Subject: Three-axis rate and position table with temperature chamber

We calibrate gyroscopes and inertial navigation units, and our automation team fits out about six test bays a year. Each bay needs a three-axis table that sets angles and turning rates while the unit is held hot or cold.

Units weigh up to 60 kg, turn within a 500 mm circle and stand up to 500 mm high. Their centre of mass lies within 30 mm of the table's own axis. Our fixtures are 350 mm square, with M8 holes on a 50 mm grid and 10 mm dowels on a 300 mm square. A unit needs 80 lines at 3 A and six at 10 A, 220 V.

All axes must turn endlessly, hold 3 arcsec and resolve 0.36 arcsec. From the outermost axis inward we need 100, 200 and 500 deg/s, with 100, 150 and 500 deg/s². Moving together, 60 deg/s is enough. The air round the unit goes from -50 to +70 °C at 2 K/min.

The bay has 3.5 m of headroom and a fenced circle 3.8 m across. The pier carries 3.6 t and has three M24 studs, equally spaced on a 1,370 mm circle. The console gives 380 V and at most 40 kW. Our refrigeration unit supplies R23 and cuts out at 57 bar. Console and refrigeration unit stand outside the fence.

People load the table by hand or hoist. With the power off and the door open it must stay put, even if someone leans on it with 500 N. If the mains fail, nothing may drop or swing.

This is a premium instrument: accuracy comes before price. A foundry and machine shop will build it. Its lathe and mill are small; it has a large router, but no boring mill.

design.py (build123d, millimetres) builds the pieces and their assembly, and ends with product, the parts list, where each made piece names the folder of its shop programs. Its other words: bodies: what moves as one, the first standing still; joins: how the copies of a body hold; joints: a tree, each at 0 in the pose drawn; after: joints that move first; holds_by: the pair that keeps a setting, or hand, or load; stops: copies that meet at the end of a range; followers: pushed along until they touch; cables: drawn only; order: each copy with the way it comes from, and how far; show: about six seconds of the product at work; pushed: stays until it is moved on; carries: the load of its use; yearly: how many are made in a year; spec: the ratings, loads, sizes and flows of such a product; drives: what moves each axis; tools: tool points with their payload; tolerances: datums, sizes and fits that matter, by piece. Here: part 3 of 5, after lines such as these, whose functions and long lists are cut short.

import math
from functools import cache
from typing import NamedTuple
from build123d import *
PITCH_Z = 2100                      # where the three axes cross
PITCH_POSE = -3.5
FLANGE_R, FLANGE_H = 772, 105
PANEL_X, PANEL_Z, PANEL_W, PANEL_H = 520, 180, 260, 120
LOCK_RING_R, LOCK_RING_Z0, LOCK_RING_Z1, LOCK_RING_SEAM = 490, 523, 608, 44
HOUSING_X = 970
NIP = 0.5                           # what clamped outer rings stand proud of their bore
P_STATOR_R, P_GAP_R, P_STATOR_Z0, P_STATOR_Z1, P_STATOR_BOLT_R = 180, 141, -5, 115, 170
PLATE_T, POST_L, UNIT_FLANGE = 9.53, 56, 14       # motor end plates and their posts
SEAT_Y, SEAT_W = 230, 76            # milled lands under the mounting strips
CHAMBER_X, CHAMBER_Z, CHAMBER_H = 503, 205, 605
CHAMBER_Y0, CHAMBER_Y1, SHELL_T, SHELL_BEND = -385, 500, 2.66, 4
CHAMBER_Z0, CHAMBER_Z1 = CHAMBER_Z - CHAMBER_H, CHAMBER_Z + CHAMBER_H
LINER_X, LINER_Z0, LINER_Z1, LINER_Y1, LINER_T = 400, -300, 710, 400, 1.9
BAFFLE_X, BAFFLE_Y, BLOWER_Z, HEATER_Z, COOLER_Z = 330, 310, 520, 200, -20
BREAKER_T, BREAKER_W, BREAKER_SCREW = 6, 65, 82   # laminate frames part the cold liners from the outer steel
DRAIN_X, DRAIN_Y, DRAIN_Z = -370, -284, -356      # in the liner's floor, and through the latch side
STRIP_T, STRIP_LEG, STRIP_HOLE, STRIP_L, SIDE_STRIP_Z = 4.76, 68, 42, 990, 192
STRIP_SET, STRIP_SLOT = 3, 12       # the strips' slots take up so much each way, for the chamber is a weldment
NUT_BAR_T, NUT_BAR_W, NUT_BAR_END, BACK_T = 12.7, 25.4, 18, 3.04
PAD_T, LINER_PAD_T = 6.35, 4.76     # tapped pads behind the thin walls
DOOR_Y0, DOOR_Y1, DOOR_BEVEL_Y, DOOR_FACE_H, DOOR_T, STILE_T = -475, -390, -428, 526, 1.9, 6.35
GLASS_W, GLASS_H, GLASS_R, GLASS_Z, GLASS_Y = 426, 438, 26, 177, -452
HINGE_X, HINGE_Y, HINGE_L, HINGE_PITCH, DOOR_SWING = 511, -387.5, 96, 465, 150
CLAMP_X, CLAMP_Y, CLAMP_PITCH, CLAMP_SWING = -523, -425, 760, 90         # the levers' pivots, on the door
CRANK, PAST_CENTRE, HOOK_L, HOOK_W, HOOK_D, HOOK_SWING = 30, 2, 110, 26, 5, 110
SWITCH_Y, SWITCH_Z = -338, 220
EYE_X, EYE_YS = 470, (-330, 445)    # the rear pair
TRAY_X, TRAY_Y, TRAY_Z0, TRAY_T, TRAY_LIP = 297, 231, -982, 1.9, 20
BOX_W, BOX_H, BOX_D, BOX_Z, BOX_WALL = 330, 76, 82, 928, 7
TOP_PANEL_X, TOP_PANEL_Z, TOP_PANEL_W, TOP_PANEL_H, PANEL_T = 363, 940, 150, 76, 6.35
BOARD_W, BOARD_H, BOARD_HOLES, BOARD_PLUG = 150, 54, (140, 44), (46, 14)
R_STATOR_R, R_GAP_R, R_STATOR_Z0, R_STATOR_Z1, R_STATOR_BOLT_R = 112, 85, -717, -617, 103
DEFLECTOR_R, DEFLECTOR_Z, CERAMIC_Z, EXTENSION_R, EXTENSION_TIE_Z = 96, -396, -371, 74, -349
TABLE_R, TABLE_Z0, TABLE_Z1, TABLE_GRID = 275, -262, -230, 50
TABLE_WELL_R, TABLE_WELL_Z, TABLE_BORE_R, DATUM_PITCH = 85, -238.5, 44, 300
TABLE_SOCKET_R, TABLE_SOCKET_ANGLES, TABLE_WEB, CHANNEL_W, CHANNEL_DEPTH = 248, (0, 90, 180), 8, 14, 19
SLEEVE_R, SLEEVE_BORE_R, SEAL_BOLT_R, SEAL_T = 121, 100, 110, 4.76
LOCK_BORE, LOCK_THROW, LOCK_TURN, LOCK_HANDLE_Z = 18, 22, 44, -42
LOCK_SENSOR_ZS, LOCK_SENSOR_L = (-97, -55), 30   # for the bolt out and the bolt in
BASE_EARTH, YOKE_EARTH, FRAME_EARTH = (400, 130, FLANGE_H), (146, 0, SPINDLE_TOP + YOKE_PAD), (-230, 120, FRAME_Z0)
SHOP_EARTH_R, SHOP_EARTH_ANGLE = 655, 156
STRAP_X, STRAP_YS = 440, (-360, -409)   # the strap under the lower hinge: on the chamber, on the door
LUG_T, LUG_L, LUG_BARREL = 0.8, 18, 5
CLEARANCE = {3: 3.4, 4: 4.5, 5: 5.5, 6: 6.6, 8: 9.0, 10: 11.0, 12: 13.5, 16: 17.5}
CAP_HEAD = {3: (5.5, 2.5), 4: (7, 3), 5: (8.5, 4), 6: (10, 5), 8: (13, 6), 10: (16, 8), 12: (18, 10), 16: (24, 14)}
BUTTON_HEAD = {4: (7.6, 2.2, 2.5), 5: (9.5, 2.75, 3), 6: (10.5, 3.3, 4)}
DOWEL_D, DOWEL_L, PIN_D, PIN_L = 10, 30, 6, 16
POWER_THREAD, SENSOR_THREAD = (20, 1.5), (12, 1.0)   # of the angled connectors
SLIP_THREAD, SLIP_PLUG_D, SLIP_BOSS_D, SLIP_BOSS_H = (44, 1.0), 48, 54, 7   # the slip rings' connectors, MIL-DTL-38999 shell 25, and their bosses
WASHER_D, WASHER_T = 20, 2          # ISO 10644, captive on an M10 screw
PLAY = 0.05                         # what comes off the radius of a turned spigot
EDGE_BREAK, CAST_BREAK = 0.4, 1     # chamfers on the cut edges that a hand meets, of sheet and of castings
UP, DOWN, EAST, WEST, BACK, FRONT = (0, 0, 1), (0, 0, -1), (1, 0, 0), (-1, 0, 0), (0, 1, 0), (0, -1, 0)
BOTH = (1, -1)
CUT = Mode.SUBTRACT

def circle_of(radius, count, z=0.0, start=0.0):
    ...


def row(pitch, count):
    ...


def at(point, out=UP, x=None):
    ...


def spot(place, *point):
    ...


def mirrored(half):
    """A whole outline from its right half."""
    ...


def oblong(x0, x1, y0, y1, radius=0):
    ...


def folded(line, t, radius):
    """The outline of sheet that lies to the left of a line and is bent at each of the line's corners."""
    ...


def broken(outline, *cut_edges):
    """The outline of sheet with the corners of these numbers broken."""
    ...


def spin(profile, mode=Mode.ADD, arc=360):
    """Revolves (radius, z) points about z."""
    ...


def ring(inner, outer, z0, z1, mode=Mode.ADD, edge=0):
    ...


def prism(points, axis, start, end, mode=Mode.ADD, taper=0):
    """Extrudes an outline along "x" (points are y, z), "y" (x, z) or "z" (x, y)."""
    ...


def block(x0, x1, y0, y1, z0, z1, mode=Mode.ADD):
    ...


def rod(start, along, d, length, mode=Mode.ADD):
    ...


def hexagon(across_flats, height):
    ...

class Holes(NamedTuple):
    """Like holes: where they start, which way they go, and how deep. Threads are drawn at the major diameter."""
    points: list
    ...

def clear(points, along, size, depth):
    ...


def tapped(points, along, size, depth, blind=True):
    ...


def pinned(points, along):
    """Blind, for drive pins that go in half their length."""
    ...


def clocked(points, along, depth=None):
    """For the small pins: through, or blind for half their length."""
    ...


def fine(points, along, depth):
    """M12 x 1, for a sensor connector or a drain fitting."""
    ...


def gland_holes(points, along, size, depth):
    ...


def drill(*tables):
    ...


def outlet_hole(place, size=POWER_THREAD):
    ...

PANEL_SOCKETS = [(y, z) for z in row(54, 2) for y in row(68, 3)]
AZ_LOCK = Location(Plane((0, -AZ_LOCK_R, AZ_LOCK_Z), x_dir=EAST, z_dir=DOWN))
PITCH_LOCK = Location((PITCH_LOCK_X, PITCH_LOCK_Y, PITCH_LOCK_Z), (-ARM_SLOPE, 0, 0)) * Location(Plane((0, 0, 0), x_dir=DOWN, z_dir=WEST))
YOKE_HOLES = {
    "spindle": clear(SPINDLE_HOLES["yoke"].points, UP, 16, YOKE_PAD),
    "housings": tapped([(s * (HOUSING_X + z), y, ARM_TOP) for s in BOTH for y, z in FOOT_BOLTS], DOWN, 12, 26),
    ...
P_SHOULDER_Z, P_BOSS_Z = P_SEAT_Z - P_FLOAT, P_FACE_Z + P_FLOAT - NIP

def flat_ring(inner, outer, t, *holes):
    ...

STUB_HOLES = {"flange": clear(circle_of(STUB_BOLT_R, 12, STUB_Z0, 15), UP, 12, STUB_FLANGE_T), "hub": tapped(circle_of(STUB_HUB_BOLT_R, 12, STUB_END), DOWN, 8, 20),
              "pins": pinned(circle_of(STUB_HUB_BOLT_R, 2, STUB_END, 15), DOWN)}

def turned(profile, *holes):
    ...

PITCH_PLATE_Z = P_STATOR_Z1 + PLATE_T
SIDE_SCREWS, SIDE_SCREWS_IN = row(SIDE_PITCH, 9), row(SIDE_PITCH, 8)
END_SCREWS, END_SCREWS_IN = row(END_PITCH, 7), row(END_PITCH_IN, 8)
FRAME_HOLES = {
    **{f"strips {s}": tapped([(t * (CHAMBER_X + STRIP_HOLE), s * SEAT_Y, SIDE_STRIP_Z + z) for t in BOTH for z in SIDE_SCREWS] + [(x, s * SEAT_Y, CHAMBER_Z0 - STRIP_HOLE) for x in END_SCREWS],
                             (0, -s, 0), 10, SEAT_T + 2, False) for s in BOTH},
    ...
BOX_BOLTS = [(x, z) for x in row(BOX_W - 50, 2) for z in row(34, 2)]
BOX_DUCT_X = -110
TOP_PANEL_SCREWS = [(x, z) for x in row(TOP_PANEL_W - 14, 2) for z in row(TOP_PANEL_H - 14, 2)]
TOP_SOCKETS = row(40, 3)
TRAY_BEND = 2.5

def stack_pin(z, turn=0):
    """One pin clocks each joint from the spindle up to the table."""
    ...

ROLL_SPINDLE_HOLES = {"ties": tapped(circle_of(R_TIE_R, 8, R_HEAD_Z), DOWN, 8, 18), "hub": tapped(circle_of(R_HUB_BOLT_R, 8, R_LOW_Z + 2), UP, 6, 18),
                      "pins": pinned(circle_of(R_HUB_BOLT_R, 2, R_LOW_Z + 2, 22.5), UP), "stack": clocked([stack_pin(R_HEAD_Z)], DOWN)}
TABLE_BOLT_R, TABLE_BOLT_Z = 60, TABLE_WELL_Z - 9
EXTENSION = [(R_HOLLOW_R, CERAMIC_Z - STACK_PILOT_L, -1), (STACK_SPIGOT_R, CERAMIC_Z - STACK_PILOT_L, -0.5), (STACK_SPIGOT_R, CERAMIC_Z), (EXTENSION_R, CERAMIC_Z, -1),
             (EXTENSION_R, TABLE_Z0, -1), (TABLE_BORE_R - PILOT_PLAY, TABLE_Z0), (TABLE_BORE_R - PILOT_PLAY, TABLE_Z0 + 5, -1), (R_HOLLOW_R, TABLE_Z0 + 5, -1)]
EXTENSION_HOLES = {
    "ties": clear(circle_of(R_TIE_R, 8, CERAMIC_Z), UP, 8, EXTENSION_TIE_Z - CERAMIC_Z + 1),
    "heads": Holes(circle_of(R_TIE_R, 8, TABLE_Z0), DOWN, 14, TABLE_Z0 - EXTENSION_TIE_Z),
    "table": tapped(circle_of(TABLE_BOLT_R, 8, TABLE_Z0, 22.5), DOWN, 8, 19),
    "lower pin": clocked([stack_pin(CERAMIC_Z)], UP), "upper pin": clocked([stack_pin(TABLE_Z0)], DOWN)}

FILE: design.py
def make_extension():
    """Its long counterbores cut the flow of heat down the shaft. The table's seat is ground, to a wedge if need be, until the table's face runs true within 0.02."""
    return turned(EXTENSION, *EXTENSION_HOLES.values())


TABLE_COVER_T, GASKET_T, GASKET_FITTED, TABLE_COVER_BOLT_R = 4.76, 1.5, 1.25, 77
TABLE_COVER_SCREWS = circle_of(TABLE_COVER_BOLT_R, 4, 0, 45)
DSUB_PITCH, DSUB_BODY, DSUB_WINDOW, DSUB_DEPTH = 61.1, (55.3, 13.6), (56.3, 15.8), 14   # IEC 60807 shell 5 (D), mounted from the front
TABLE_SOCKETS = [Rot(0, 0, angle) * at((TABLE_SOCKET_R, 0, TABLE_Z1), UP, BACK) for angle in TABLE_SOCKET_ANGLES]
SOCKET_WINDOW = (TABLE_SOCKET_R - DSUB_WINDOW[1] / 2, TABLE_SOCKET_R + DSUB_WINDOW[1] / 2, -DSUB_WINDOW[0] / 2, DSUB_WINDOW[0] / 2, 2.5)
SOCKET_ROOM = (TABLE_SOCKET_R - 12, TABLE_SOCKET_R + 12, -36, 36, 7)
TABLE_HOLES = {
    "extension": clear(circle_of(TABLE_BOLT_R, 8, TABLE_WELL_Z, 22.5), DOWN, 8, TABLE_WELL_Z - TABLE_Z0),
    "heads": Holes(circle_of(TABLE_BOLT_R, 8, TABLE_WELL_Z, 22.5), DOWN, 14, TABLE_WELL_Z - TABLE_BOLT_Z),
    "stack": clocked([stack_pin(TABLE_Z0)], UP),
    "cover": tapped([(x, y, TABLE_WELL_Z) for x, y, _ in TABLE_COVER_SCREWS], DOWN, 4, 10),
    "sockets": tapped([spot(place, x, 0, 0) for place in TABLE_SOCKETS for x in row(DSUB_PITCH, 2)], DOWN, 3, TABLE_WEB, False),
    "datum": pinned([(x, y, TABLE_Z1) for x in row(DATUM_PITCH, 2) for y in row(DATUM_PITCH, 2)], DOWN),
    "grid": tapped([(x, y, TABLE_Z1) for x in row(TABLE_GRID, 10) for y in row(TABLE_GRID, 10) if TABLE_WELL_R + 10 < math.hypot(x, y) < TABLE_R - 15], DOWN, 8, 16)}


def make_table():
    """550 table, M8 on a 50 grid, with four 10 H7 datum holes. The sockets stand on its face near the rim; their leads are potted in channels underneath."""
    with BuildPart() as channel:
        block(0, TABLE_SOCKET_R, -CHANNEL_W / 2, CHANNEL_W / 2, TABLE_Z0, TABLE_Z0 + CHANNEL_DEPTH)
        prism(oblong(*SOCKET_ROOM), "z", TABLE_Z0, TABLE_Z1 - TABLE_WEB)
        prism(oblong(*SOCKET_WINDOW), "z", TABLE_Z0, TABLE_Z1)
    with BuildPart() as table:
        spin([(TABLE_BORE_R, TABLE_Z0, -1), (TABLE_R, TABLE_Z0, -1), (TABLE_R, TABLE_Z1, -1), (TABLE_WELL_R, TABLE_Z1, -1), (TABLE_WELL_R, TABLE_WELL_Z), (TABLE_BORE_R, TABLE_WELL_Z)])
        for angle in TABLE_SOCKET_ANGLES:
            add(channel.part, rotation=(0, 0, angle), mode=CUT)
        drill(*TABLE_HOLES.values())
    return table.part


def make_table_gasket():
    return flat_ring(TABLE_BOLT_R + 9, TABLE_WELL_R - 1, GASKET_T, clear(TABLE_COVER_SCREWS, UP, 4, GASKET_T))


def make_table_cover():
    return flat_ring(0, TABLE_WELL_R - 1, TABLE_COVER_T, clear(TABLE_COVER_SCREWS, UP, 4, TABLE_COVER_T))


def make_dsub():
    x, y = (size / 2 for size in DSUB_BODY)
    with BuildPart() as socket:
        prism(oblong(-33.5, 33.5, -7.7, 7.7, 1.5), "z", 0, 1)
        prism(oblong(-x, x, -y, y, 2.5), "z", -DSUB_DEPTH, 0)
        prism([(-24.5, -5.4, 2.5), (24.5, -5.4, 2.5), (26.2, 5.4, 2.5), (-26.2, 5.4, 2.5)], "z", 1, 6.5)
        drill(clear([(x, 0, 0) for x in row(DSUB_PITCH, 2)], UP, 3, 1))
    return socket.part


JACK_POST_H, JACK_POST_L = 5, 7


def make_jack_post():
    """Holds the socket down, and takes its plug's locking screw."""
    with BuildPart() as post:
        hexagon(4.75, JACK_POST_H)
        ring(0, 1.5, -JACK_POST_L, 0)
        ring(0, 1.5, 1, JACK_POST_H, CUT)
    return post.part


# ================================================================ temperature chamber
LINER_Y0, SHELL_Y1 = CHAMBER_Y0 + BREAKER_T, CHAMBER_Y1 - BACK_T
STRIP_Y = SEAT_Y + STRIP_HOLE
HINGE_ZS = [CHAMBER_Z + z for z in row(HINGE_PITCH, 3)]
CLAMP_ZS = [CHAMBER_Z + z for z in row(CLAMP_PITCH, 2)]
HINGE_SCREW_Y, HINGE_SCREWS, LEAF_T, LEAF_W, LEAF_SEAT, HINGE_STOP = 28, row(64, 2), 10, 46, 6, 30
CLAMP_SCREWS, CLAMP_BASE_Y, KEEPER_Y, TONGUE_SCREWS = [(y, z) for y in row(32, 2) for z in row(44, 2)], -437, -341, row(28, 2)
SWITCH_SCREWS, TONGUE_Z, TONGUE_Y = row(90, 2), SWITCH_Z + 58, -410
LEAD_DOOR, LEAD_SHELL, LEAD_SWITCH, LEAD_ROOF = (-440, -13), (-338, 34), (-338, 50), (400, -338)
EYE_SCREWS = [0]
SEAL_SCREWS = circle_of(SEAL_BOLT_R, 6, 0, 30)


SHELL_HOLES = {
    1: {"hinges": clear([(CHAMBER_X, HINGE_Y + HINGE_SCREW_Y, z + dz) for z in HINGE_ZS for dz in HINGE_SCREWS], WEST, 6, SHELL_T),
        "lead": fine([(CHAMBER_X, *LEAD_SHELL)], WEST, SHELL_T), "roof lead": fine([(*LEAD_ROOF, CHAMBER_Z1)], DOWN, SHELL_T)},
    -1: {"keepers": clear([(-CHAMBER_X, KEEPER_Y + y, z + dz) for z in CLAMP_ZS for y, dz in CLAMP_SCREWS], EAST, 5, SHELL_T),
         "switch": clear([(-CHAMBER_X, SWITCH_Y, SWITCH_Z - 12 + z) for z in SWITCH_SCREWS], EAST, 5, SHELL_T),
         "lead": fine([(-CHAMBER_X, *LEAD_SWITCH)], EAST, SHELL_T), "drain": fine([(-CHAMBER_X, DRAIN_Y, DRAIN_Z)], EAST, SHELL_T)}}


SHELL_LINES = {s: [(0, CHAMBER_Z0), (s * CHAMBER_X, CHAMBER_Z0), (s * CHAMBER_X, CHAMBER_Z1), (0, CHAMBER_Z1)][::s] for s in BOTH}


def shell_half(s, edge=EDGE_BREAK):
    """Its front edge is broken; the others lie in welds."""
    with BuildPart() as half:
        prism(folded(SHELL_LINES[s], SHELL_T, SHELL_BEND), "y", CHAMBER_Y0, SHELL_Y1)
        if edge:
            chamfer([e for e in half.edges().group_by(Axis.Y)[0] if abs(e.center().X) > 1], edge)
        ring(0, SLEEVE_BORE_R, CHAMBER_Z0, CHAMBER_Z0 + SHELL_T, CUT)
        drill(clear([(s * CHAMBER_X, t * STRIP_Y, SIDE_STRIP_Z + z) for t in BOTH for z in SIDE_SCREWS_IN], (-s, 0, 0), 10, SHELL_T),
              clear([(x, t * STRIP_Y, z) for t in BOTH for x in END_SCREWS_IN if x * s > 0 for z in (CHAMBER_Z0, CHAMBER_Z1 - SHELL_T)], UP, 10, SHELL_T),
              clear([(s * EYE_X, y, CHAMBER_Z1) for y in EYE_YS], DOWN, 10, SHELL_T), *SHELL_HOLES[s].values())
        if s > 0:
            drill(clear([(STRAP_X, STRAP_YS[0], CHAMBER_Z0)], UP, 6, SHELL_T))
    return half.part


def make_hinge_shell():
    return shell_half(1)


def make_latch_shell():
    return shell_half(-1)


def nut_bar_holes(places):
    return {"screws": tapped([(0, 0, z) for z in places], EAST, 10, NUT_BAR_T, False)}


def nut_bar(places):
    """Screwed to the shell through its holes while it is welded."""
    with BuildPart() as bar:
        block(0, NUT_BAR_T, -NUT_BAR_W / 2, NUT_BAR_W / 2, places[0] - NUT_BAR_END, places[-1] + NUT_BAR_END)
        drill(*nut_bar_holes(places).values())
    return bar.part


def make_side_nut_bar():
    return nut_bar(SIDE_SCREWS_IN)


def make_end_nut_bar():
    return nut_bar(END_SCREWS_IN)

STRIP_LINE, STRIP_BEND = [(0, STRIP_LEG), (0, 0), (STRIP_LEG, 0)], 6.5


def strip(on_frame, on_chamber):
    """An angle along z: its leg along x lies on the frame, its leg along y on the chamber."""
    with BuildPart() as angle:
        prism(folded(STRIP_LINE, STRIP_T, STRIP_BEND), "z", -STRIP_L / 2, STRIP_L / 2)
        chamfer([e for e in angle.edges() if min(e.center().X, e.center().Y) > STRIP_T - 0.01 and (abs(e.center().Z) > 1 or max(e.center().X, e.center().Y) > STRIP_LEG - 1)], EDGE_BREAK)
        with BuildSketch(Plane.XZ):
            with Locations(*[(STRIP_HOLE, z) for z in on_frame]):
                SlotCenterToCenter(2 * STRIP_SET, CLEARANCE[10])
        extrude(amount=-STRIP_T, mode=CUT)
        with BuildSketch(Plane.YZ):
            with Locations(*[(STRIP_HOLE, z) for z in on_chamber]):
                SlotCenterToCenter(2 * STRIP_SET, STRIP_SLOT, rotation=90)
        extrude(amount=STRIP_T, mode=CUT)
    return angle.part


def make_side_strip():
    return strip(SIDE_SCREWS, SIDE_SCREWS_IN)


def make_end_strip():
    return strip(END_SCREWS, END_SCREWS_IN)


CHAMBER_OUTLINE = oblong(-CHAMBER_X, CHAMBER_X, CHAMBER_Z0, CHAMBER_Z1, SHELL_BEND + SHELL_T)
LINER_BEND = 4


BREAKER_SCREWS = ([(s * (LINER_X + BREAKER_SCREW), CHAMBER_Z + z) for s in BOTH for z in row(380, 3)]
                  + [(x, z) for x in row(320, 3) for z in (LINER_Z0 - BREAKER_SCREW, LINER_Z1 + BREAKER_SCREW)])
FRONT_HOLES = {"breaker": tapped([(x, LINER_Y0, z) for x, z in BREAKER_SCREWS], BACK, 4, SHELL_T, False)}
BREAKER_HOLES = {"screws": clear([(x, CHAMBER_Y0, z) for x, z in BREAKER_SCREWS], BACK, 4, BREAKER_T)}


def mouth(grow, radius=None):
    """The chamber's opening, grown all round."""
    return oblong(-LINER_X - grow, LINER_X + grow, LINER_Z0 - grow, LINER_Z1 + grow, radius or LINER_BEND + grow)


def inside_shell(gap):
    inset = SHELL_T + gap
    return oblong(inset - CHAMBER_X, CHAMBER_X - inset, CHAMBER_Z0 + inset, CHAMBER_Z1 - inset, SHELL_BEND)


BREAKER_OUTLINE, BREAKER_OPENING = inside_shell(0.5), mouth(0)


def make_chamber_front():
    """A rim inside the shell, which stops well short of the liner."""
    with BuildPart() as front:
        prism(inside_shell(0), "y", LINER_Y0, LINER_Y0 + SHELL_T)
        prism(mouth(BREAKER_W, 20), "y", LINER_Y0, LINER_Y0 + SHELL_T, CUT)
        drill(*FRONT_HOLES.values())
    return front.part


def make_chamber_breaker():
    """The door's seal lies on it. The liner is bonded to its back with silicone, which lets it shrink."""
    with BuildPart() as breaker:
        prism(BREAKER_OUTLINE, "y", CHAMBER_Y0, LINER_Y0)
        prism(BREAKER_OPENING, "y", CHAMBER_Y0, LINER_Y0, CUT)
        drill(*BREAKER_HOLES.values())
    return breaker.part


# What passes through the rear wall, each in a laminate tube. Both probes stand in the air that the blower draws from the work space.
PROBE_Z, EARTH_X, DUCT_D, PIPE_D = BLOWER_Z - 110, -130, 18, 12
PROBES = [(s * 180, PROBE_Z) for s in BOTH]
HEATER_X, VALVE_X = -220, 220
COOLER_PIPES = [(VALVE_X, COOLER_Z + s * 40) for s in BOTH]
WALL_DUCTS = [(0, BLOWER_Z), (HEATER_X, HEATER_Z), *COOLER_PIPES, *PROBES]
TUBE_D, TUBE_BORE, TUBE_L = 28, 22, SHELL_Y1 - LINER_Y1
POUR_PORTS, POUR_D = [(s * 440, 750) for s in BOTH], 25   # the foam goes in by one, and the air out by the other
BLOWER_BOLTS = [(x, BLOWER_Z + z) for x, z, _ in circle_of(72, 4, 0, 45)]
VALVE_BOLTS = [(x, z) for x in row(126, 2) for z in row(170, 2)]
HEATER_OUTLET = at((HEATER_X, CHAMBER_Y1, HEATER_Z), BACK, UP)
BACK_HOLES = {"blower": clear([(x, CHAMBER_Y1, z) for x, z in BLOWER_BOLTS], FRONT, 6, BACK_T), "earth": clear([(EARTH_X, CHAMBER_Y1, PROBE_Z)], FRONT, 6, BACK_T),
              "valve": clear([(VALVE_X + x, CHAMBER_Y1, COOLER_Z + z) for x, z in VALVE_BOLTS], FRONT, 6, BACK_T),
              "tubes": Holes([(x, CHAMBER_Y1, z) for x, z in WALL_DUCTS if x != HEATER_X], FRONT, DUCT_D, BACK_T),
              "foam": Holes([(x, CHAMBER_Y1, z) for x, z in POUR_PORTS], FRONT, POUR_D, BACK_T),
              "heater": outlet_hole(HEATER_OUTLET)._replace(depth=BACK_T)}
BAFFLE_SCREWS = [(s * (BAFFLE_X + 26), CHAMBER_Z + z) for s in BOTH for z in row(380, 3)]
COIL_SCREWS = [(s * 295, z) for s in BOTH for z in (COOLER_Z, HEATER_Z)]


def ducts(y, length, d):
    for x, z in WALL_DUCTS:
        rod((x, y, z), BACK, d, length, CUT)


def make_chamber_back():
    with BuildPart() as back:
        prism(CHAMBER_OUTLINE, "y", SHELL_Y1, CHAMBER_Y1)
        chamfer(back.edges().group_by(Axis.Y)[-1], EDGE_BREAK)
        drill(*BACK_HOLES.values())
    return back.part


def make_wall_tube():
    """Sealed into the liner's hole with silicone, and butted against the back, before the foam is poured round it."""
    return flat_ring(TUBE_BORE / 2, TUBE_D / 2, TUBE_L)


def make_blower_seal():
    return turned([(TUBE_BORE / 2 + 0.1, 0, -0.5), (TUBE_BORE / 2 + 0.1, 7), (9, 7), (9, 2), (7.5, 2), (7.5, 5), (PIPE_D / 2 - 0.2, 5), (PIPE_D / 2 + 0.5, 0)])


# Tapped pads, welded to the thin walls
def pad_threads(places, size, t=PAD_T):
    return tapped([(x, y, 0) for x, y in places], UP, size, t, False)


HINGE_PAD_HOLES = [pad_threads([(0, z) for z in HINGE_SCREWS], 6)]
CLAMP_PAD_HOLES = [pad_threads(CLAMP_SCREWS, 5)]
SWITCH_PAD_HOLES = [pad_threads([(0, z) for z in SWITCH_SCREWS], 5)]
BLOWER_PAD_HOLES = [pad_threads([(x, z - BLOWER_Z) for x, z in BLOWER_BOLTS], 6)]
VALVE_PAD_HOLES = [pad_threads(VALVE_BOLTS, 6)]
EARTH_PAD_HOLES = [pad_threads([(0, 0)], 6)]
PROBE_PAD_HOLES = [pad_threads([(EARTH_X, 0)], 6), fine([(x, 0, 0) for x, _ in PROBES], UP, PAD_T)]
LINER_PAD_HOLES = [pad_threads([(x, z) for x, z in BAFFLE_SCREWS + COIL_SCREWS if x > 0], 4, LINER_PAD_T)]


def pad(tables, margin, *windows, edge=0):
    """A plate that stands so far out round its holes."""
    xs, ys, _ = zip(*[p for table in tables for p in table.points])
    with BuildPart() as plate:
        prism(oblong(min(xs) - margin, max(xs) + margin, min(ys) - margin, max(ys) + margin, 4), "z", 0, tables[0].depth)
        if edge:
            chamfer(plate.edges().group_by(Axis.Z)[-1], edge)
        drill(*tables, *windows)
    return plate.part


def make_hinge_pad():
    return pad(HINGE_PAD_HOLES, 14)


def make_clamp_pad():
    return pad(CLAMP_PAD_HOLES, 10)


def make_switch_pad():
    return pad(SWITCH_PAD_HOLES, 12)


def make_probe_pad():
    return pad(PROBE_PAD_HOLES, 18, edge=EDGE_BREAK)


def make_valve_pad():
    return pad(VALVE_PAD_HOLES, 12, Holes([(0, z - COOLER_Z, 0) for _, z in COOLER_PIPES], UP, TUBE_D + 6, PAD_T))


def make_earth_pad():
    return pad(EARTH_PAD_HOLES, 12)


def make_liner_pad():
    return pad(LINER_PAD_HOLES, 12)


def make_blower_pad():
    return flat_ring(58, 86, PAD_T, *BLOWER_PAD_HOLES)


COMB_REACH, COMB_ZS, COMB_XS = 80, (380, 720), [HEATER_X, 0, *[x for x, _ in PROBES]]


def make_cable_comb():
    """Stands out from the chamber's back at y = 0, and holds the leads as the frame tumbles."""
    x, y = 25 - HEATER_X, COMB_REACH + 22
    with BuildPart() as comb:
        prism([(-x, 0), (x, 0), (x, y, 20), (-x, y, 20)], "z", 0, BACK_T)
        chamfer([e for e in comb.faces().filter_by(Axis.Z).edges() if e.center().Y > 1], EDGE_BREAK)
        drill(Holes([(x, COMB_REACH, 0) for x in COMB_XS], UP, DUCT_D, BACK_T))
    return comb.part


def grommet(hole, bore):
    """Snaps from above into a sheet that lies on z = 0."""
    r = hole / 2 + 0.2
    return turned([(bore / 2, -2.5), (r - 1, -2.5), (r + 0.5, 0), (r, 0), (r, BACK_T), (r + 1.8, BACK_T), (r + 1.8, BACK_T + 2.5, -1.5), (bore / 2, BACK_T + 2.5)])


def make_grommet():
    return grommet(DUCT_D, PIPE_D - 0.6)


def make_pour_plug():
    return grommet(POUR_D, 0)


def make_earth_lug():
    """Its wire leaves along +x."""
    with BuildPart() as lug:
        ring(3.2, 6, 0, LUG_T)
        block(5, 9, -2, 2, 0, LUG_T)
        rod((7, 0, LUG_BARREL / 2 + 0.2), EAST, LUG_BARREL, LUG_L - 7)
    return lug.part


LINER_LINE = [(LINER_Y0, LINER_Z0 - LINER_T), (LINER_Y1 + LINER_T, LINER_Z0 - LINER_T), (LINER_Y1 + LINER_T, LINER_Z1 + LINER_T), (LINER_Y0, LINER_Z1 + LINER_T)]
LINER_OUTLINE = oblong(-LINER_X - LINER_T, LINER_X + LINER_T, LINER_Z0 - LINER_T, LINER_Z1 + LINER_T)


DRAIN_BORE, NIPPLE_L, FITTING_L = 7, 20, 16


def make_drain_nipple():
    """Under the liner's floor. The drain stays open, so that the chamber breathes through it."""
    return turned([(DRAIN_BORE / 2, 0), (7, 0), (7, 3), (4.5, 3), (4.5, NIPPLE_L - 6), (5, NIPPLE_L - 6), (4.2, NIPPLE_L), (DRAIN_BORE / 2, NIPPLE_L)])


def make_drain_fitting():
    with BuildPart() as fitting:
        spin([(0, -7), (6, -7, -0.5), (6, 0), (7, 0), (7, FITTING_L - 3), (5, FITTING_L - 3), (5, FITTING_L - 2), (6.5, FITTING_L - 2), (6.5, FITTING_L), (0, FITTING_L)])
        hexagon(16, 6)
        ring(0, 4, -7, FITTING_L, CUT)
    return fitting.part


def make_liner():
    """Floor, back and roof."""
    floor = LINER_Z0 - LINER_T
    with BuildPart() as liner:
        prism(folded(LINER_LINE, LINER_T, LINER_BEND), "x", -LINER_X, LINER_X)
        ring(0, SLEEVE_BORE_R, floor, LINER_Z0, CUT)
        ducts(LINER_Y1, LINER_T, TUBE_D + 0.4)
        rod((DRAIN_X, DRAIN_Y, floor), UP, DRAIN_BORE, LINER_T, CUT)
        drill(clear([(x, y, floor) for x, y, _ in SEAL_SCREWS], UP, 5, LINER_T), clear([(x, LINER_Y1, z) for x, z in BAFFLE_SCREWS + COIL_SCREWS], BACK, 4, LINER_T))
    return liner.part


def make_liner_side():
    with BuildPart() as side:
        prism([(y, z, (LINER_BEND + LINER_T) * (y > 0)) for y, z in LINER_LINE], "x", 0, LINER_T)
    return side.part


SLEEVE_L = LINER_Z0 - LINER_T - CHAMBER_Z0 - SHELL_T
SLEEVE = oblong(SLEEVE_BORE_R, SLEEVE_R, 0, SLEEVE_L, -0.5)
SLEEVE_HOLES = {"seal": tapped([(x, y, SLEEVE_L) for x, y, _ in SEAL_SCREWS], DOWN, 5, 16)}


def make_sleeve():
    return turned(SLEEVE, *SLEEVE_HOLES.values())


def make_seal_plate():
    return flat_ring(EXTENSION_R + 3, SLEEVE_R - 2, SEAL_T, clear(SEAL_SCREWS, UP, 5, SEAL_T))


def make_shaft_seal():
    """A V-ring, 14.5 high when free and 12 as fitted. It turns with the extension, and its lip runs on the plate at z = 0 even if the chamber sits 2 off centre."""
    return turned([(EXTENSION_R + r, z) for r, z in ((-0.3, 4.5), (1.5, 4.5), (7, -0.4), (8, 0.6), (3.5, 5.5), (8, 7), (6, 12), (-0.3, 12))])


def make_chamber_foam():
    """Stands clear of the nut bars and of what screws into the shell."""
    gap = SHELL_T + NUT_BAR_T + 2
    with BuildPart() as foam:
        prism(oblong(gap - CHAMBER_X, CHAMBER_X - gap, CHAMBER_Z0 + gap, CHAMBER_Z1 - gap - 4, 20), "y", LINER_Y0 + 7, SHELL_Y1 - 9)
        prism(LINER_OUTLINE, "y", LINER_Y0, LINER_Y1 + LINER_T + 8, CUT)
        block(-CHAMBER_X, DRAIN_X + 10, DRAIN_Y - 10, DRAIN_Y + 10, DRAIN_Z - 10, LINER_Z0, CUT)
        ring(0, SLEEVE_R, CHAMBER_Z0, LINER_Z0, CUT)
        ducts(LINER_Y1, 100, TUBE_D)
    return foam.part


BAFFLE_LINE = mirrored([(BAFFLE_X + 42, LINER_Y1), (BAFFLE_X, LINER_Y1), (BAFFLE_X, BAFFLE_Y)])


def make_baffle():
    """Behind it the blower drives the air down through heater and cooler."""
    with BuildPart() as baffle:
        prism(folded(BAFFLE_LINE, LINER_T, LINER_BEND), "z", LINER_Z0 + 70, LINER_Z1 - 6)
        with BuildSketch(Plane.XZ.offset(-BAFFLE_Y)):
            for z in row(16, 11):
                with Locations((0, BLOWER_Z + z)):
                    SlotOverall(round(2 * math.sqrt(90 ** 2 - z ** 2)), 10)
        extrude(amount=LINER_T, mode=CUT)
        drill(clear([(x, LINER_Y1, z) for x, z in BAFFLE_SCREWS], FRONT, 4, LINER_T))
    return baffle.part


COIL_X, COIL_D, COOLER_H, HEATER_H, HEATER_GAP, TAIL_REACH = 280, 76, 220, 110, 20, 20


def fins(height, gap):
    """A finned coil, so far off the liner's back wall, which lies at y = 0."""
    block(-COIL_X, COIL_X, 16 - COIL_D, -gap * 1.5, 12 - height / 2, height / 2 - 12)
    for x in row(40, 15):
        block(x - 1, x + 1, -COIL_D, -gap, -height / 2, height / 2)
    for s in BOTH:
        block(s * (COIL_X - 1), s * (COIL_X + 25), -2, 0, -20, 20)
        block(s * (COIL_X - 1), s * (COIL_X + 1), -COIL_D, 0, -20, 20)
    drill(clear([(x, 0, 0) for x, _ in COIL_SCREWS[::2]], FRONT, 4, 2))


def make_cooler():
    with BuildPart() as cooler:
        fins(COOLER_H, 0)
        for x, z in COOLER_PIPES:
            rod((x, 0, z - COOLER_Z), BACK, PIPE_D, CHAMBER_Y1 - LINER_Y1 + TAIL_REACH)
    return cooler.part


def make_heater():
    """Stands off the wall on two feet, with a bright shield between and air on both sides of it."""
    with BuildPart() as heater:
        fins(HEATER_H, HEATER_GAP)
        block(-COIL_X, COIL_X, -HEATER_GAP / 2 - 1, -HEATER_GAP / 2, -HEATER_H / 2 - 20, HEATER_H / 2 + 20)
        rod((HEATER_X, -2 * HEATER_GAP, 0), BACK, PIPE_D, 2 * HEATER_GAP + SHELL_Y1 - LINER_Y1 - TAIL_REACH)
    return heater.part


VALVE_W, VALVE_H, VALVE_D, VALVE_FLANGE = 100, 200, 90, 5


def make_expansion_unit():
    """The liquid is throttled only here, and the gas is warmed by it before it leaves: both lines through the axes stay above the room's dew point."""
    with BuildPart() as unit:
        prism(oblong(-VALVE_W / 2 - 25, VALVE_W / 2 + 25, -VALVE_H / 2, VALVE_H / 2, 6), "z", 0, VALVE_FLANGE)
        prism(oblong(-VALVE_W / 2, VALVE_W / 2, -VALVE_H / 2, VALVE_H / 2, 15), "z", 0, VALVE_D)
        drill(clear([(x, y, 0) for x, y in VALVE_BOLTS], UP, 6, VALVE_FLANGE), Holes([(0, z - COOLER_Z, 0) for _, z in COOLER_PIPES], UP, PIPE_D + 0.1, TAIL_REACH + 2))
    return unit.part


BLOWER_SHAFT, BLOWER_L, BLOWER_FLANGE = CHAMBER_Y1 - 372, 75, 5
BLOWER_OUTLET = at((0, 0, BLOWER_L), UP, FRONT)


def make_blower_motor():
    with BuildPart() as motor:
        spin([(0, -BLOWER_SHAFT), (4, -BLOWER_SHAFT), (4, 14 - BLOWER_SHAFT), (6, 14 - BLOWER_SHAFT), (6, 0), (82, 0), (82, BLOWER_FLANGE), (60, BLOWER_FLANGE), (60, BLOWER_L, 8), (0, BLOWER_L)])
        drill(clear(circle_of(72, 4, 0, 45), UP, 6, BLOWER_FLANGE), outlet_hole(BLOWER_OUTLET))
    return motor.part


def make_blower_wheel():
    """Its hub stands on z = 0 against the shaft's shoulder."""
    with BuildPart() as wheel:
        spin([(4, 0), (100, 0), (100, 2), (12, 2), (12, 16), (4, 16)])
        with PolarLocations(85, 18):
            with Locations((0, 0, 2)):
                Box(28, 1.5, 58, align=(Align.CENTER, Align.CENTER, Align.MIN))
        ring(72, 100, 60, 62)
    return wheel.part


PROBE_L = 165


def make_probe():
    with BuildPart() as probe:
        spin([(0, -PROBE_L), (3, -PROBE_L, 2), (3, -10), (6, -10), (6, 0), (8, 0), (8, 14), (14, 14), (14, 44, 3), (0, 44)])
        hexagon(17, 7)
    return probe.part


def make_eye_bolt():
    """DIN 580 M10."""
    with BuildPart() as eye:
        spin([(0, -17), (5, -17), (5, 0), (12.5, 0), (12.5, 3), (8, 9), (0, 9)])
        with Locations(Location((0, 0, 24), (90, 0, 0))):
            Torus(17.5, 4.8)
    return eye.part


def make_eye_pad():
    """Welded under the roof, for a lifting eye."""
    return nut_bar(EYE_SCREWS)


# ================================================================ door
DOOR_X = CHAMBER_X - STILE_T
DOOR_EDGE = [(DOOR_Y0, DOOR_FACE_H), (DOOR_BEVEL_Y, CHAMBER_H), (DOOR_Y1, CHAMBER_H)]
STILE_HOLES = {
    1: {"hinges": tapped([(CHAMBER_X, HINGE_Y - HINGE_SCREW_Y, z + dz) for z in HINGE_ZS for dz in HINGE_SCREWS], WEST, 6, STILE_T, False), "lead": fine([(CHAMBER_X, *LEAD_DOOR)], WEST, STILE_T)},
    -1: {"clamps": tapped([(-CHAMBER_X, CLAMP_BASE_Y + y, z + dz) for z in CLAMP_ZS for y, dz in CLAMP_SCREWS], EAST, 5, STILE_T, False),
         "tongue": tapped([(-CHAMBER_X, TONGUE_Y, TONGUE_Z + dz) for dz in TONGUE_SCREWS], EAST, 5, STILE_T, False)}}
GLASS_FRAME, GLASS_LAP, GLASS_ROOM, BEZEL_SCREW = 36, 8, 2, 23
SETTING_W, SETTING_PITCH = 60, 220  # the pane sits on two rubber blocks at each edge, for the door tumbles
SEAL_IN, SEAL_OUT = 18, 40          # from the chamber's opening
SEAL_MIDDLE, SEAL_GROOVE, SEAL_FOOT = (SEAL_IN + SEAL_OUT) / 2, 6.35, 3.5


def door_outline(inset=0):
    return [(y + inset * (1 if y < DOOR_Y1 else -1), CHAMBER_Z + s * (z - inset)) for s in BOTH for y, z in DOOR_EDGE[::s]]


def glass_outline(grow):
    return oblong(-GLASS_W / 2 - grow, GLASS_W / 2 + grow, GLASS_Z - GLASS_H / 2 - grow, GLASS_Z + GLASS_H / 2 + grow, GLASS_R + grow)


def stile(s):
    with BuildPart() as side:
        prism(door_outline(), "x", s * DOOR_X, s * CHAMBER_X)
        chamfer(side.faces().filter_by(Axis.X).edges(), EDGE_BREAK)
        drill(*STILE_HOLES[s].values())
    return side.part


def make_hinge_stile():
    return stile(1)


def make_latch_stile():
    return stile(-1)


def make_door_rail(edges=(0, len(DOOR_EDGE) - 1)):
    with BuildPart() as rail:
        prism(broken(folded(DOOR_EDGE[::-1], DOOR_T, TRAY_BEND), *edges), "x", -DOOR_X, DOOR_X)
        drill(clear([(-STRAP_X, STRAP_YS[1], CHAMBER_H)], DOWN, 6, DOOR_T))   # below for the earth screw, above to vent the foam
    return rail.part


def make_door_face():
    with BuildPart() as skin:
        block(-DOOR_X, DOOR_X, DOOR_Y0, DOOR_Y0 + DOOR_T, CHAMBER_Z - DOOR_FACE_H + 1, CHAMBER_Z + DOOR_FACE_H - 1)
        prism(glass_outline(0), "y", DOOR_Y0, DOOR_Y0 + DOOR_T, CUT)
        chamfer(skin.edges().group_by(Axis.Y)[0], EDGE_BREAK)
    return skin.part


DOOR_BREAKER_OUTLINE, DOOR_BREAKER_OPENING = oblong(-DOOR_X, DOOR_X, CHAMBER_Z0 + DOOR_T, CHAMBER_Z1 - DOOR_T), mouth(-20, 20)
SEAL_LEAD_X = LINER_X + SEAL_MIDDLE
DOOR_BREAKER_HOLES = {"lead": Holes([(SEAL_LEAD_X, DOOR_Y1, LEAD_DOOR[1])], FRONT, 5, BREAKER_T)}


def seal_line(grow):
    return mouth(grow, grow + 10)


def seal_band(width, y0, y1):
    with BuildPart() as band:
        for s, mode in zip(BOTH, (Mode.ADD, CUT)):
            prism(seal_line(SEAL_MIDDLE + s * width / 2), "y", y0, y1, mode)
    return band.part


def make_door_breaker():
    """Bonded into the door's steel; it carries the seal in a groove, and within that the liner."""
    with BuildPart() as breaker:
        prism(DOOR_BREAKER_OUTLINE, "y", DOOR_Y1 - BREAKER_T, DOOR_Y1)
        prism(DOOR_BREAKER_OPENING, "y", DOOR_Y1 - BREAKER_T, DOOR_Y1, CUT)
        add(seal_band(SEAL_GROOVE, DOOR_Y1 - SEAL_FOOT, DOOR_Y1), mode=CUT)
        drill(*DOOR_BREAKER_HOLES.values())
    return breaker.part


GLASS_Y1 = DOOR_Y1 + DOOR_T
BEZEL_SCREWS = ([(s * (GLASS_W / 2 + BEZEL_SCREW), GLASS_Z + z) for s in BOTH for z in row(170, 3)]
                + [(x, GLASS_Z + s * (GLASS_H / 2 + BEZEL_SCREW)) for s in BOTH for x in row(170, 3)])
WINDOW_FRAME_HOLES = {"lead": Holes([(GLASS_W / 2 + GLASS_FRAME, *LEAD_DOOR)], WEST, 6, GLASS_FRAME - GLASS_LAP),
                      "foam": Holes([(0, -425, GLASS_Z + GLASS_H / 2 + GLASS_FRAME)], DOWN, 18, GLASS_FRAME - GLASS_LAP),
                      "bezel": tapped([(x, DOOR_Y1, z) for x, z in BEZEL_SCREWS], FRONT, 4, 14)}


def round_the_window(outline, opening, y, t):
    """A sheet with the holes for the bezel's screws."""
    with BuildPart() as sheet:
        prism(outline, "y", y, y + t)
        prism(glass_outline(opening), "y", y, y + t, CUT)
        drill(clear([(x, y, z) for x, z in BEZEL_SCREWS], BACK, 4, t))
    return sheet.part


def make_door_liner():
    """Bonded on with silicone, which lets it shrink; it touches no outer metal."""
    return round_the_window(mouth(SEAL_IN - 8), GLASS_LAP + GLASS_ROOM, DOOR_Y1, DOOR_T)


def make_window_gasket():
    return round_the_window(glass_outline(BEZEL_SCREW + 9), 1, GLASS_Y1, GASKET_T)


def make_window_bezel():
    """With it off, the pane and its lead come out toward the inside."""
    return round_the_window(glass_outline(BEZEL_SCREW + 10), 0, GLASS_Y1 + GASKET_FITTED, DOOR_T)


def make_window_frame():
    with BuildPart() as frame:
        prism(glass_outline(GLASS_FRAME), "y", DOOR_Y0 + DOOR_T, DOOR_Y1)
        prism(glass_outline(0), "y", DOOR_Y0, GLASS_Y, CUT)
        prism(glass_outline(GLASS_LAP + GLASS_ROOM), "y", GLASS_Y, DOOR_Y1, CUT)
        drill(*WINDOW_FRAME_HOLES.values())
    return frame.part


def make_window():
    with BuildPart() as glass:
        prism(glass_outline(GLASS_LAP), "y", GLASS_Y, GLASS_Y1)
    return glass.part


def make_setting_block():
    with BuildPart() as rubber:
        prism(oblong(-SETTING_W / 2, SETTING_W / 2, -SETTING_W / 2, SETTING_W / 2), "z", 0, GLASS_ROOM)
    return rubber.part


def make_door_foam():
    with BuildPart() as foam:
        prism(door_outline(DOOR_T + 1), "x", 8 - DOOR_X, DOOR_X - 8)
        block(-DOOR_X, DOOR_X, DOOR_Y1 - BREAKER_T, DOOR_Y1, CHAMBER_Z0, CHAMBER_Z1, CUT)
        prism(glass_outline(GLASS_FRAME), "y", DOOR_Y0, DOOR_Y1, CUT)
        rod((DOOR_X, *LEAD_DOOR), WEST, 6, DOOR_X, CUT)
        block(SEAL_LEAD_X - 3, DOOR_X, LEAD_DOOR[0], DOOR_Y1, LEAD_DOOR[1] - 3, LEAD_DOOR[1] + 3, CUT)
        rod((STRAP_X, STRAP_YS[1], CHAMBER_Z0), UP, 36, 12, CUT)
    return foam.part


def make_door_seal():
    """Drawn at its free height of 7; the chamber's front squeezes it to 5."""
    with BuildPart() as seal:
        add(seal_band(SEAL_OUT - SEAL_IN, DOOR_Y1, CHAMBER_Y0 + 2))
        add(seal_band(SEAL_GROOVE + 0.6, DOOR_Y1 - SEAL_FOOT + 0.5, DOOR_Y1))
    return seal.part


def hinge_leaf(s, knuckles):
    """About its pin; s is 1 for the leaf on the chamber and -1 for that on the door. Wedges at both ends of each leaf meet when the door is wide open."""
    face, rise = CHAMBER_X - HINGE_X, math.tan(math.radians(180 - DOOR_SWING) / 2)
    with BuildPart() as leaf:
        block(face, face + LEAF_T, s * 8, s * LEAF_W, -HINGE_L / 2, HINGE_L / 2)
        for z0, z1 in knuckles:
            ring(0 if s > 0 else 4.05, 7, z0, z1)
            prism([(face, s * 8), (-3, s * 5), (face + LEAF_T, s * 5), (face + LEAF_T, s * 8)], "z", z0, z1)
        if s > 0:
            ring(0, 4, -HINGE_L / 2, HINGE_L / 2)
        for end in BOTH:
            prism([(0, s * 10), (10 * rise, s * 10), (HINGE_STOP * rise, s * HINGE_STOP), (0, s * LEAF_W)], "z", end * (HINGE_L / 2 - 6), end * HINGE_L / 2)
        seats = [(face + LEAF_SEAT, s * HINGE_SCREW_Y, z) for z in HINGE_SCREWS]
        drill(clear(seats, WEST, 6, LEAF_SEAT), Holes(seats, EAST, 11, LEAF_T))
    return leaf.part


def make_hinge_post():
    return hinge_leaf(1, [(-HINGE_L / 2, -20.05), (20.05, HINGE_L / 2)])


def make_hinge_leaf():
    return hinge_leaf(-1, [(-20, 20)])


CLAMP_FACE, CLAMP_FOOT, CLAMP_FOOT_W, LEVER_T, LEVER_L = -CHAMBER_X - CLAMP_X, 3, 58, 10, 140
HOOK_PIVOT = (PAST_CENTRE, -CRANK, 0)   # nearer the door than the lever's own pivot, so that the hook's pull holds the lever on its rest


def make_clamp_base():
    """About its pivot; the door's side lies toward +x."""
    middle = CLAMP_BASE_Y - CLAMP_Y
    with BuildPart() as base:
        prism(oblong(middle - 33, middle + 33, -CLAMP_FOOT_W / 2, CLAMP_FOOT_W / 2, 6), "x", CLAMP_FACE - CLAMP_FOOT, CLAMP_FACE)
        for s in BOTH:
            prism([(CLAMP_FACE, -20), (CLAMP_FACE, 16), (-8, 9, 6), (-8, -9, 6)], "z", s * (LEVER_T / 2 + PLAY), s * 8)
        ring(0, 3, -8, 8)
        block(9, CLAMP_FACE, -45, -38, -LEVER_T / 2, LEVER_T / 2)   # the lever's rest
        drill(clear([(CLAMP_FACE, middle + y, z) for y, z in CLAMP_SCREWS], WEST, 5, CLAMP_FOOT))
    return base.part


def make_clamp_lever():
    with BuildPart() as lever:
        prism([(7, 7, 6), (-7, 7, 6), (-7, -50), (-30, -LEVER_L), (-20, -LEVER_L), (9, -55), (9, -20)], "z", -LEVER_T / 2, LEVER_T / 2)
        rod((-25, -LEVER_L, -15), UP, 12, 30)
        ring(0, 3 + PLAY, -LEVER_T / 2, LEVER_T / 2, CUT)
        rod(Vector(HOOK_PIVOT) - (0, 0, LEVER_T / 2), UP, 8 + 2 * PLAY, LEVER_T, CUT)
    return lever.part


def make_clamp_hook():
    """The U-bolt with its trunnion, and the nuts that set its length."""
    with BuildPart() as hook:
        with BuildLine(Plane.YZ):
            FilletPolyline((-16, -HOOK_W / 2), (HOOK_L, -HOOK_W / 2), (HOOK_L, HOOK_W / 2), (-16, HOOK_W / 2), radius=6)
        with BuildSketch(Plane((0, -16, -HOOK_W / 2), z_dir=BACK)):
            Circle(HOOK_D / 2)
        sweep()
        ring(0, 4, -HOOK_W / 2, HOOK_W / 2)
        for s in BOTH:
            ring(0, 6, *sorted((s * (LEVER_T / 2 + PLAY), s * (HOOK_W / 2 + 4))))
            rod((0, -10, s * HOOK_W / 2), BACK, 8, 20)
    return hook.part


def make_keeper():
    """On the chamber's side, which lies at x = 0; the U-bolt drops behind its horn."""
    catch = CLAMP_Y - CRANK + HOOK_L - HOOK_D / 2 - 0.1 - KEEPER_Y
    with BuildPart() as keeper:
        prism(oblong(-26, 30, -CLAMP_FOOT_W / 2, CLAMP_FOOT_W / 2, 6), "x", -CLAMP_FOOT, 0)
        prism([(0, catch - 18), (0, catch), (-24, catch), (-26, catch + 1.5), (-28, catch), (-26, catch - 7)], "z", -6, 6)
        drill(clear([(0, y, z) for y, z in CLAMP_SCREWS], WEST, 5, CLAMP_FOOT))
    return keeper.part


SWITCH_T = 30


def make_door_switch():
    with BuildPart() as switch:
        prism(oblong(-22, 22, -70, 72, 4), "x", -SWITCH_T, 0)
        rod((-SWITCH_T / 2, 0, -70), DOWN, 16, 16)
        block(-22, -9, -22, 12, TONGUE_Z - SWITCH_Z - 8, TONGUE_Z - SWITCH_Z + 8, CUT)
        drill(clear([(0, 0, z - 12) for z in SWITCH_SCREWS], WEST, 5, SWITCH_T))
    return switch.part


def make_switch_tongue():
    with BuildPart() as tongue:
        block(-3, 0, -10, 14, -21, 21)
        prism([(0, 11), (0, 14), (-14, 14), (-14, 76), (-17, 76), (-17, 11)], "z", -5, 5)
        drill(clear([(0, 0, z) for z in TONGUE_SCREWS], WEST, 5, 3))
    return tongue.part


# ================================================================ connectors and junction box
def socket(size, coupling):
    """A round panel socket on z = 0, screwed in by its fine thread."""
    with BuildPart() as shell:
        spin([(0, -10), (size / 2, -10, -0.5), (size / 2, 0), (coupling / 2, 0), (coupling / 2, 18, -0.5), (0, 18)])
        hexagon(size + 7, 4)
    return shell.part


def plug(size, coupling, length):
    """Its coupling nut screws onto the socket."""
    r, bore = size / 2, coupling / 2
    nut = r * 1.5 + 1
    with BuildPart() as shell:
        spin([(bore, 6), (nut, 6, -1), (nut, 28, -1), (nut - 3, 28), (nut - 3, length - 16), (nut - 2, length - 16), (nut - 2, length - 6), (r, length - 6), (r, length), (0, length), (0, 18), (bore, 18)])
    return shell.part


BIG_SOCKET, SMALL_SOCKET = (25, 27), (20, 23)     # threads in the panel and in the plug
BIG_PLUG_L, SMALL_PLUG_L, ELBOW_H, ELBOW_L = 80, 52, 16, 28


def make_big_socket():
    return socket(*BIG_SOCKET)


def make_big_plug():
    return plug(*BIG_SOCKET, BIG_PLUG_L)


def make_small_socket():
    return socket(*SMALL_SOCKET)


def make_small_plug():
    return plug(*SMALL_SOCKET, SMALL_PLUG_L)


def gland(size, bore):
    """A cable gland on z = 0, with its thread toward -z."""
    with BuildPart() as body:
        spin([(0, -8), (size / 2, -8, -0.5), (size / 2, 8), (size / 2 + 2, 8), (size / 2 + 2, size / 2 + 16, 3), (0, size / 2 + 16)])
        hexagon(size + 4, 4)
        ring(0, bore / 2, -8, size / 2 + 16, CUT)
    return body.part


def make_hose_gland():
    return gland(25, 16)


def make_power_gland():
    return gland(20, 12)


def make_sensor_gland():
    return gland(12, 4)


def make_elbow():
    """An angled sensor connector on z = 0; its lead leaves along +x."""
    with BuildPart() as elbow:
        spin([(0, -7), (6, -7), (6, 0), (9, 0), (9, 7), (7.5, 7), (7.5, ELBOW_H + 7, 3), (0, ELBOW_H + 7)])
        rod((0, 0, ELBOW_H), EAST, 11, ELBOW_L)
    return elbow.part


OUTLET_H, OUTLET_L = 20, 50


def make_lead_connector():
    """An angled socket with its plug, on z = 0; the lead leaves along +x."""
    r = POWER_THREAD[0] / 2
    with BuildPart() as connector:
        spin([(0, -8), (r, -8, -0.5), (r, 0), (r + 3, 0), (r + 3, OUTLET_H + r + 3, 4), (0, OUTLET_H + r + 3)])
        rod((0, 0, OUTLET_H), EAST, 24, OUTLET_L)
    return connector.part


SLIP_PLUG_H, SLIP_SHELL_D, SLIP_LEAD_H, SLIP_LEAD_L = 45, 32, 68, 45


def make_slip_connector():
    """Socket, plug and angled backshell, on z = 0; the lead leaves along +x. Its contacts are crimped on once the lead is pulled in."""
    r, nut, shell = SLIP_THREAD[0] / 2, SLIP_PLUG_D / 2, SLIP_SHELL_D / 2 + 2
    with BuildPart() as connector:
        spin([(0, -8), (r, -8, -0.5), (r, 0), (nut, 0), (nut, SLIP_PLUG_H, -2), (shell, SLIP_PLUG_H), (shell, SLIP_LEAD_H + shell, 6), (0, SLIP_LEAD_H + shell)])
        rod((0, 0, SLIP_LEAD_H), EAST, SLIP_SHELL_D, SLIP_LEAD_L)
    return connector.part


TOP_PANEL_HOLES = {"sockets": gland_holes([(x, 0, PANEL_T) for x in TOP_SOCKETS], DOWN, 20, PANEL_T)}


def make_top_panel():
    with BuildPart() as panel:
        prism(oblong(-TOP_PANEL_W / 2, TOP_PANEL_W / 2, -TOP_PANEL_H / 2, TOP_PANEL_H / 2, 3), "z", 0, PANEL_T)
        drill(clear([(x, y, 0) for x, y in TOP_PANEL_SCREWS], UP, 5, PANEL_T), *TOP_PANEL_HOLES.values())
    return panel.part


BOARD_X, STANDOFF_L, BOARD_T, BOX_CORNER = 10, 8, 1.6, 10
BOARD_SCREWS = [(x, y) for x in row(BOARD_HOLES[0], 2) for y in row(BOARD_HOLES[1], 2)]
BOX_LID_SCREWS = [(x, y) for x in row(BOX_W - 11, 2) for y in row(BOX_H - 11, 2)]
BOX_SOCKETS = [(BOX_W / 2, y, 46) for y in row(35, 2)]
BOX_HOLES = {
    "beam": clear([(x, y, BOX_WALL) for x, y in BOX_BOLTS], DOWN, 5, BOX_WALL),
    "duct": Holes([(BOX_DUCT_X, 0, BOX_WALL)], DOWN, 25, BOX_WALL),
    "board": tapped([(BOARD_X + x, y, BOX_WALL) for x, y in BOARD_SCREWS], DOWN, 3, BOX_WALL, False),
    "lid": tapped([(x, y, BOX_D) for x, y in BOX_LID_SCREWS], DOWN, 4, 10),
    "sockets": gland_holes(BOX_SOCKETS, WEST, 20, BOX_WALL + 3)}
BOX_OUTLINE = oblong(-BOX_W / 2, BOX_W / 2, -BOX_H / 2, BOX_H / 2, 1)


def make_junction_box():
    """Its floor lies on the top beam at z = 0."""
    x, y = BOX_W / 2 - BOX_WALL, BOX_H / 2 - BOX_WALL
    with BuildPart() as box:
        prism(BOX_OUTLINE, "z", 0, BOX_D)
        prism(oblong(-x, x, -y, y, BOX_CORNER), "z", BOX_WALL, BOX_D, CUT)
        drill(*BOX_HOLES.values())
    return box.part


def make_box_lid():
    with BuildPart() as lid:
        prism(BOX_OUTLINE, "z", 0, TRAY_T)
        chamfer(lid.faces().filter_by(Axis.Z).edges(), EDGE_BREAK)
        drill(clear([(x, y, 0) for x, y in BOX_LID_SCREWS], UP, 4, TRAY_T))
    return lid.part


def make_board():
    with BuildPart() as board:
        prism(oblong(-BOARD_W / 2, BOARD_W / 2, -BOARD_H / 2, BOARD_H / 2), "z", 0, BOARD_T)
        drill(Holes([(x, y, 0) for x, y in BOARD_SCREWS], UP, 3.2, BOARD_T))
    return board.part


def make_standoff():
    with BuildPart() as pillar:
        hexagon(5.5, STANDOFF_L)
        ring(0, 1.5, -6, 0)
        ring(0, 1.5, STANDOFF_L - 6, STANDOFF_L, CUT)
    return pillar.part


def make_dowel():
    return turned([(0, 0), (DOWEL_D / 2, 0, -1), (DOWEL_D / 2, DOWEL_L, -1), (0, DOWEL_L)])

def make_pin():
    return turned([(0, 0), (PIN_D / 2, 0, -0.6), (PIN_D / 2, PIN_L, -0.6), (0, PIN_L)])


@cache
def screw(standard, size, length):
    with BuildPart() as bolt:
        if standard == "ISO4026":
            key, top = size / 2, 0
            spin([(0, -length), (size / 2, -length, -0.6), (size / 2, 0), (0, 0)])
        else:
            if standard == "ISO4762":
                (d, key), top = CAP_HEAD[size], size
                head = [(d / 2, top, -size / 10)]
            else:
                d, top, key = BUTTON_HEAD[size]
                head = [(d / 2, top * 0.15), (d * 0.42, top * 0.55), (key * 0.65, top)]
            spin([(0, -length), (size / 2, -length, -0.4), (size / 2, 0), (d / 2, 0), *head, (0, top)])
        with BuildSketch(Plane.XY.offset(top)):
            RegularPolygon(key / 2, 6, major_radius=False)
        extrude(amount=-0.55 * (top or size), mode=CUT)
    return bolt.part


def washer_screw(size, length):
    """A cap screw whose captive washer bridges a slot; the washer stands on z = 0."""
    with BuildPart() as bolt:
        with Locations((0, 0, WASHER_T)):
            add(screw(CAP, size, length))
        ring(0, WASHER_D / 2, 0, WASHER_T)
    return bolt.part


# ================================================================ where everything goes
def lifted(z):
    return Pos(0, 0, z)


def flipped(z):
    return Location((0, 0, z), (180, 0, 0))


HERE = Location()
FRAME = Location((0, 0, PITCH_Z), (PITCH_POSE, 0, 0))
SIDES = RIGHT, LEFT = [Rot(0, 0, turn) * at((HOUSING_X, 0, PITCH_Z), EAST, BACK) for turn in (0, 180)]
SHAFTS = [FRAME * lifted(-PITCH_Z) * side for side in SIDES]
TURNS = [HERE, Rot(0, 0, 180)]
FACES = [FRAME * turn for turn in TURNS]
BASE_PANELS = [Rot(0, 0, turn) * at((PANEL_X, 0, PANEL_Z), EAST, BACK) for turn in (0, 180)]
BASE_SOCKETS = [panel * Pos(y, z, PANEL_T) for panel in BASE_PANELS for y, z in PANEL_SOCKETS]
LOCK_RINGS = [Rot(0, 0, LOCK_RING_SEAM + turn) * flipped(LOCK_RING_Z1) for turn in (180, 0)]
LOCKS = [AZ_LOCK, PITCH_LOCK]
DOWELS = [place * Pos(x, y, z - DOWEL_L * 0.6) for place, holes in ((HERE, YOKE_HOLES), (FRAME, FRAME_HOLES)) for x, y, z in holes["dowels"].points]
DRIVE_PINS = [place * Pos(x, y, z - DOWEL_L / 2) for places, holes in ((SHAFTS, STUB_HOLES), ([FRAME], ROLL_SPINDLE_HOLES)) for place in places for x, y, z in holes["pins"].points]
PITCH_CAPS = [RIGHT * lifted(P_BOSS_Z + NIP), LEFT * lifted(P_BOSS_Z)]
LOCK_SENSORS = [lock * at((0, -LOCK_BORE / 2 - 1, z), FRONT) for lock in LOCKS for z in LOCK_SENSOR_ZS]
EARTHS = [at(BASE_EARTH, UP, EAST), at(YOKE_EARTH, UP, WEST), FRAME * at(FRAME_EARTH, DOWN, EAST), FRAME * at((EARTH_X, CHAMBER_Y1 + PAD_T, PROBE_Z), BACK, UP)]
SHOP_EARTH = Rot(0, 0, SHOP_EARTH_ANGLE) * Pos(SHOP_EARTH_R, 0, FLANGE_H)
STRAP_LUGS = [FRAME * at((STRAP_X, y, CHAMBER_Z0), DOWN, EAST) for y in STRAP_YS]
LOCK_START = Rot(0, 0, -LOCK_TURN / 2)
PITCH_PLATE, ROLL_PLATE = LEFT * lifted(P_STATOR_Z1), FRAME * Rot(0, 0, 180) * flipped(R_STATOR_Z0)
P_UNIT_Z, ROLL_UNIT = PITCH_PLATE_Z + POST_L, ROLL_PLATE * lifted(PLATE_T + POST_L)
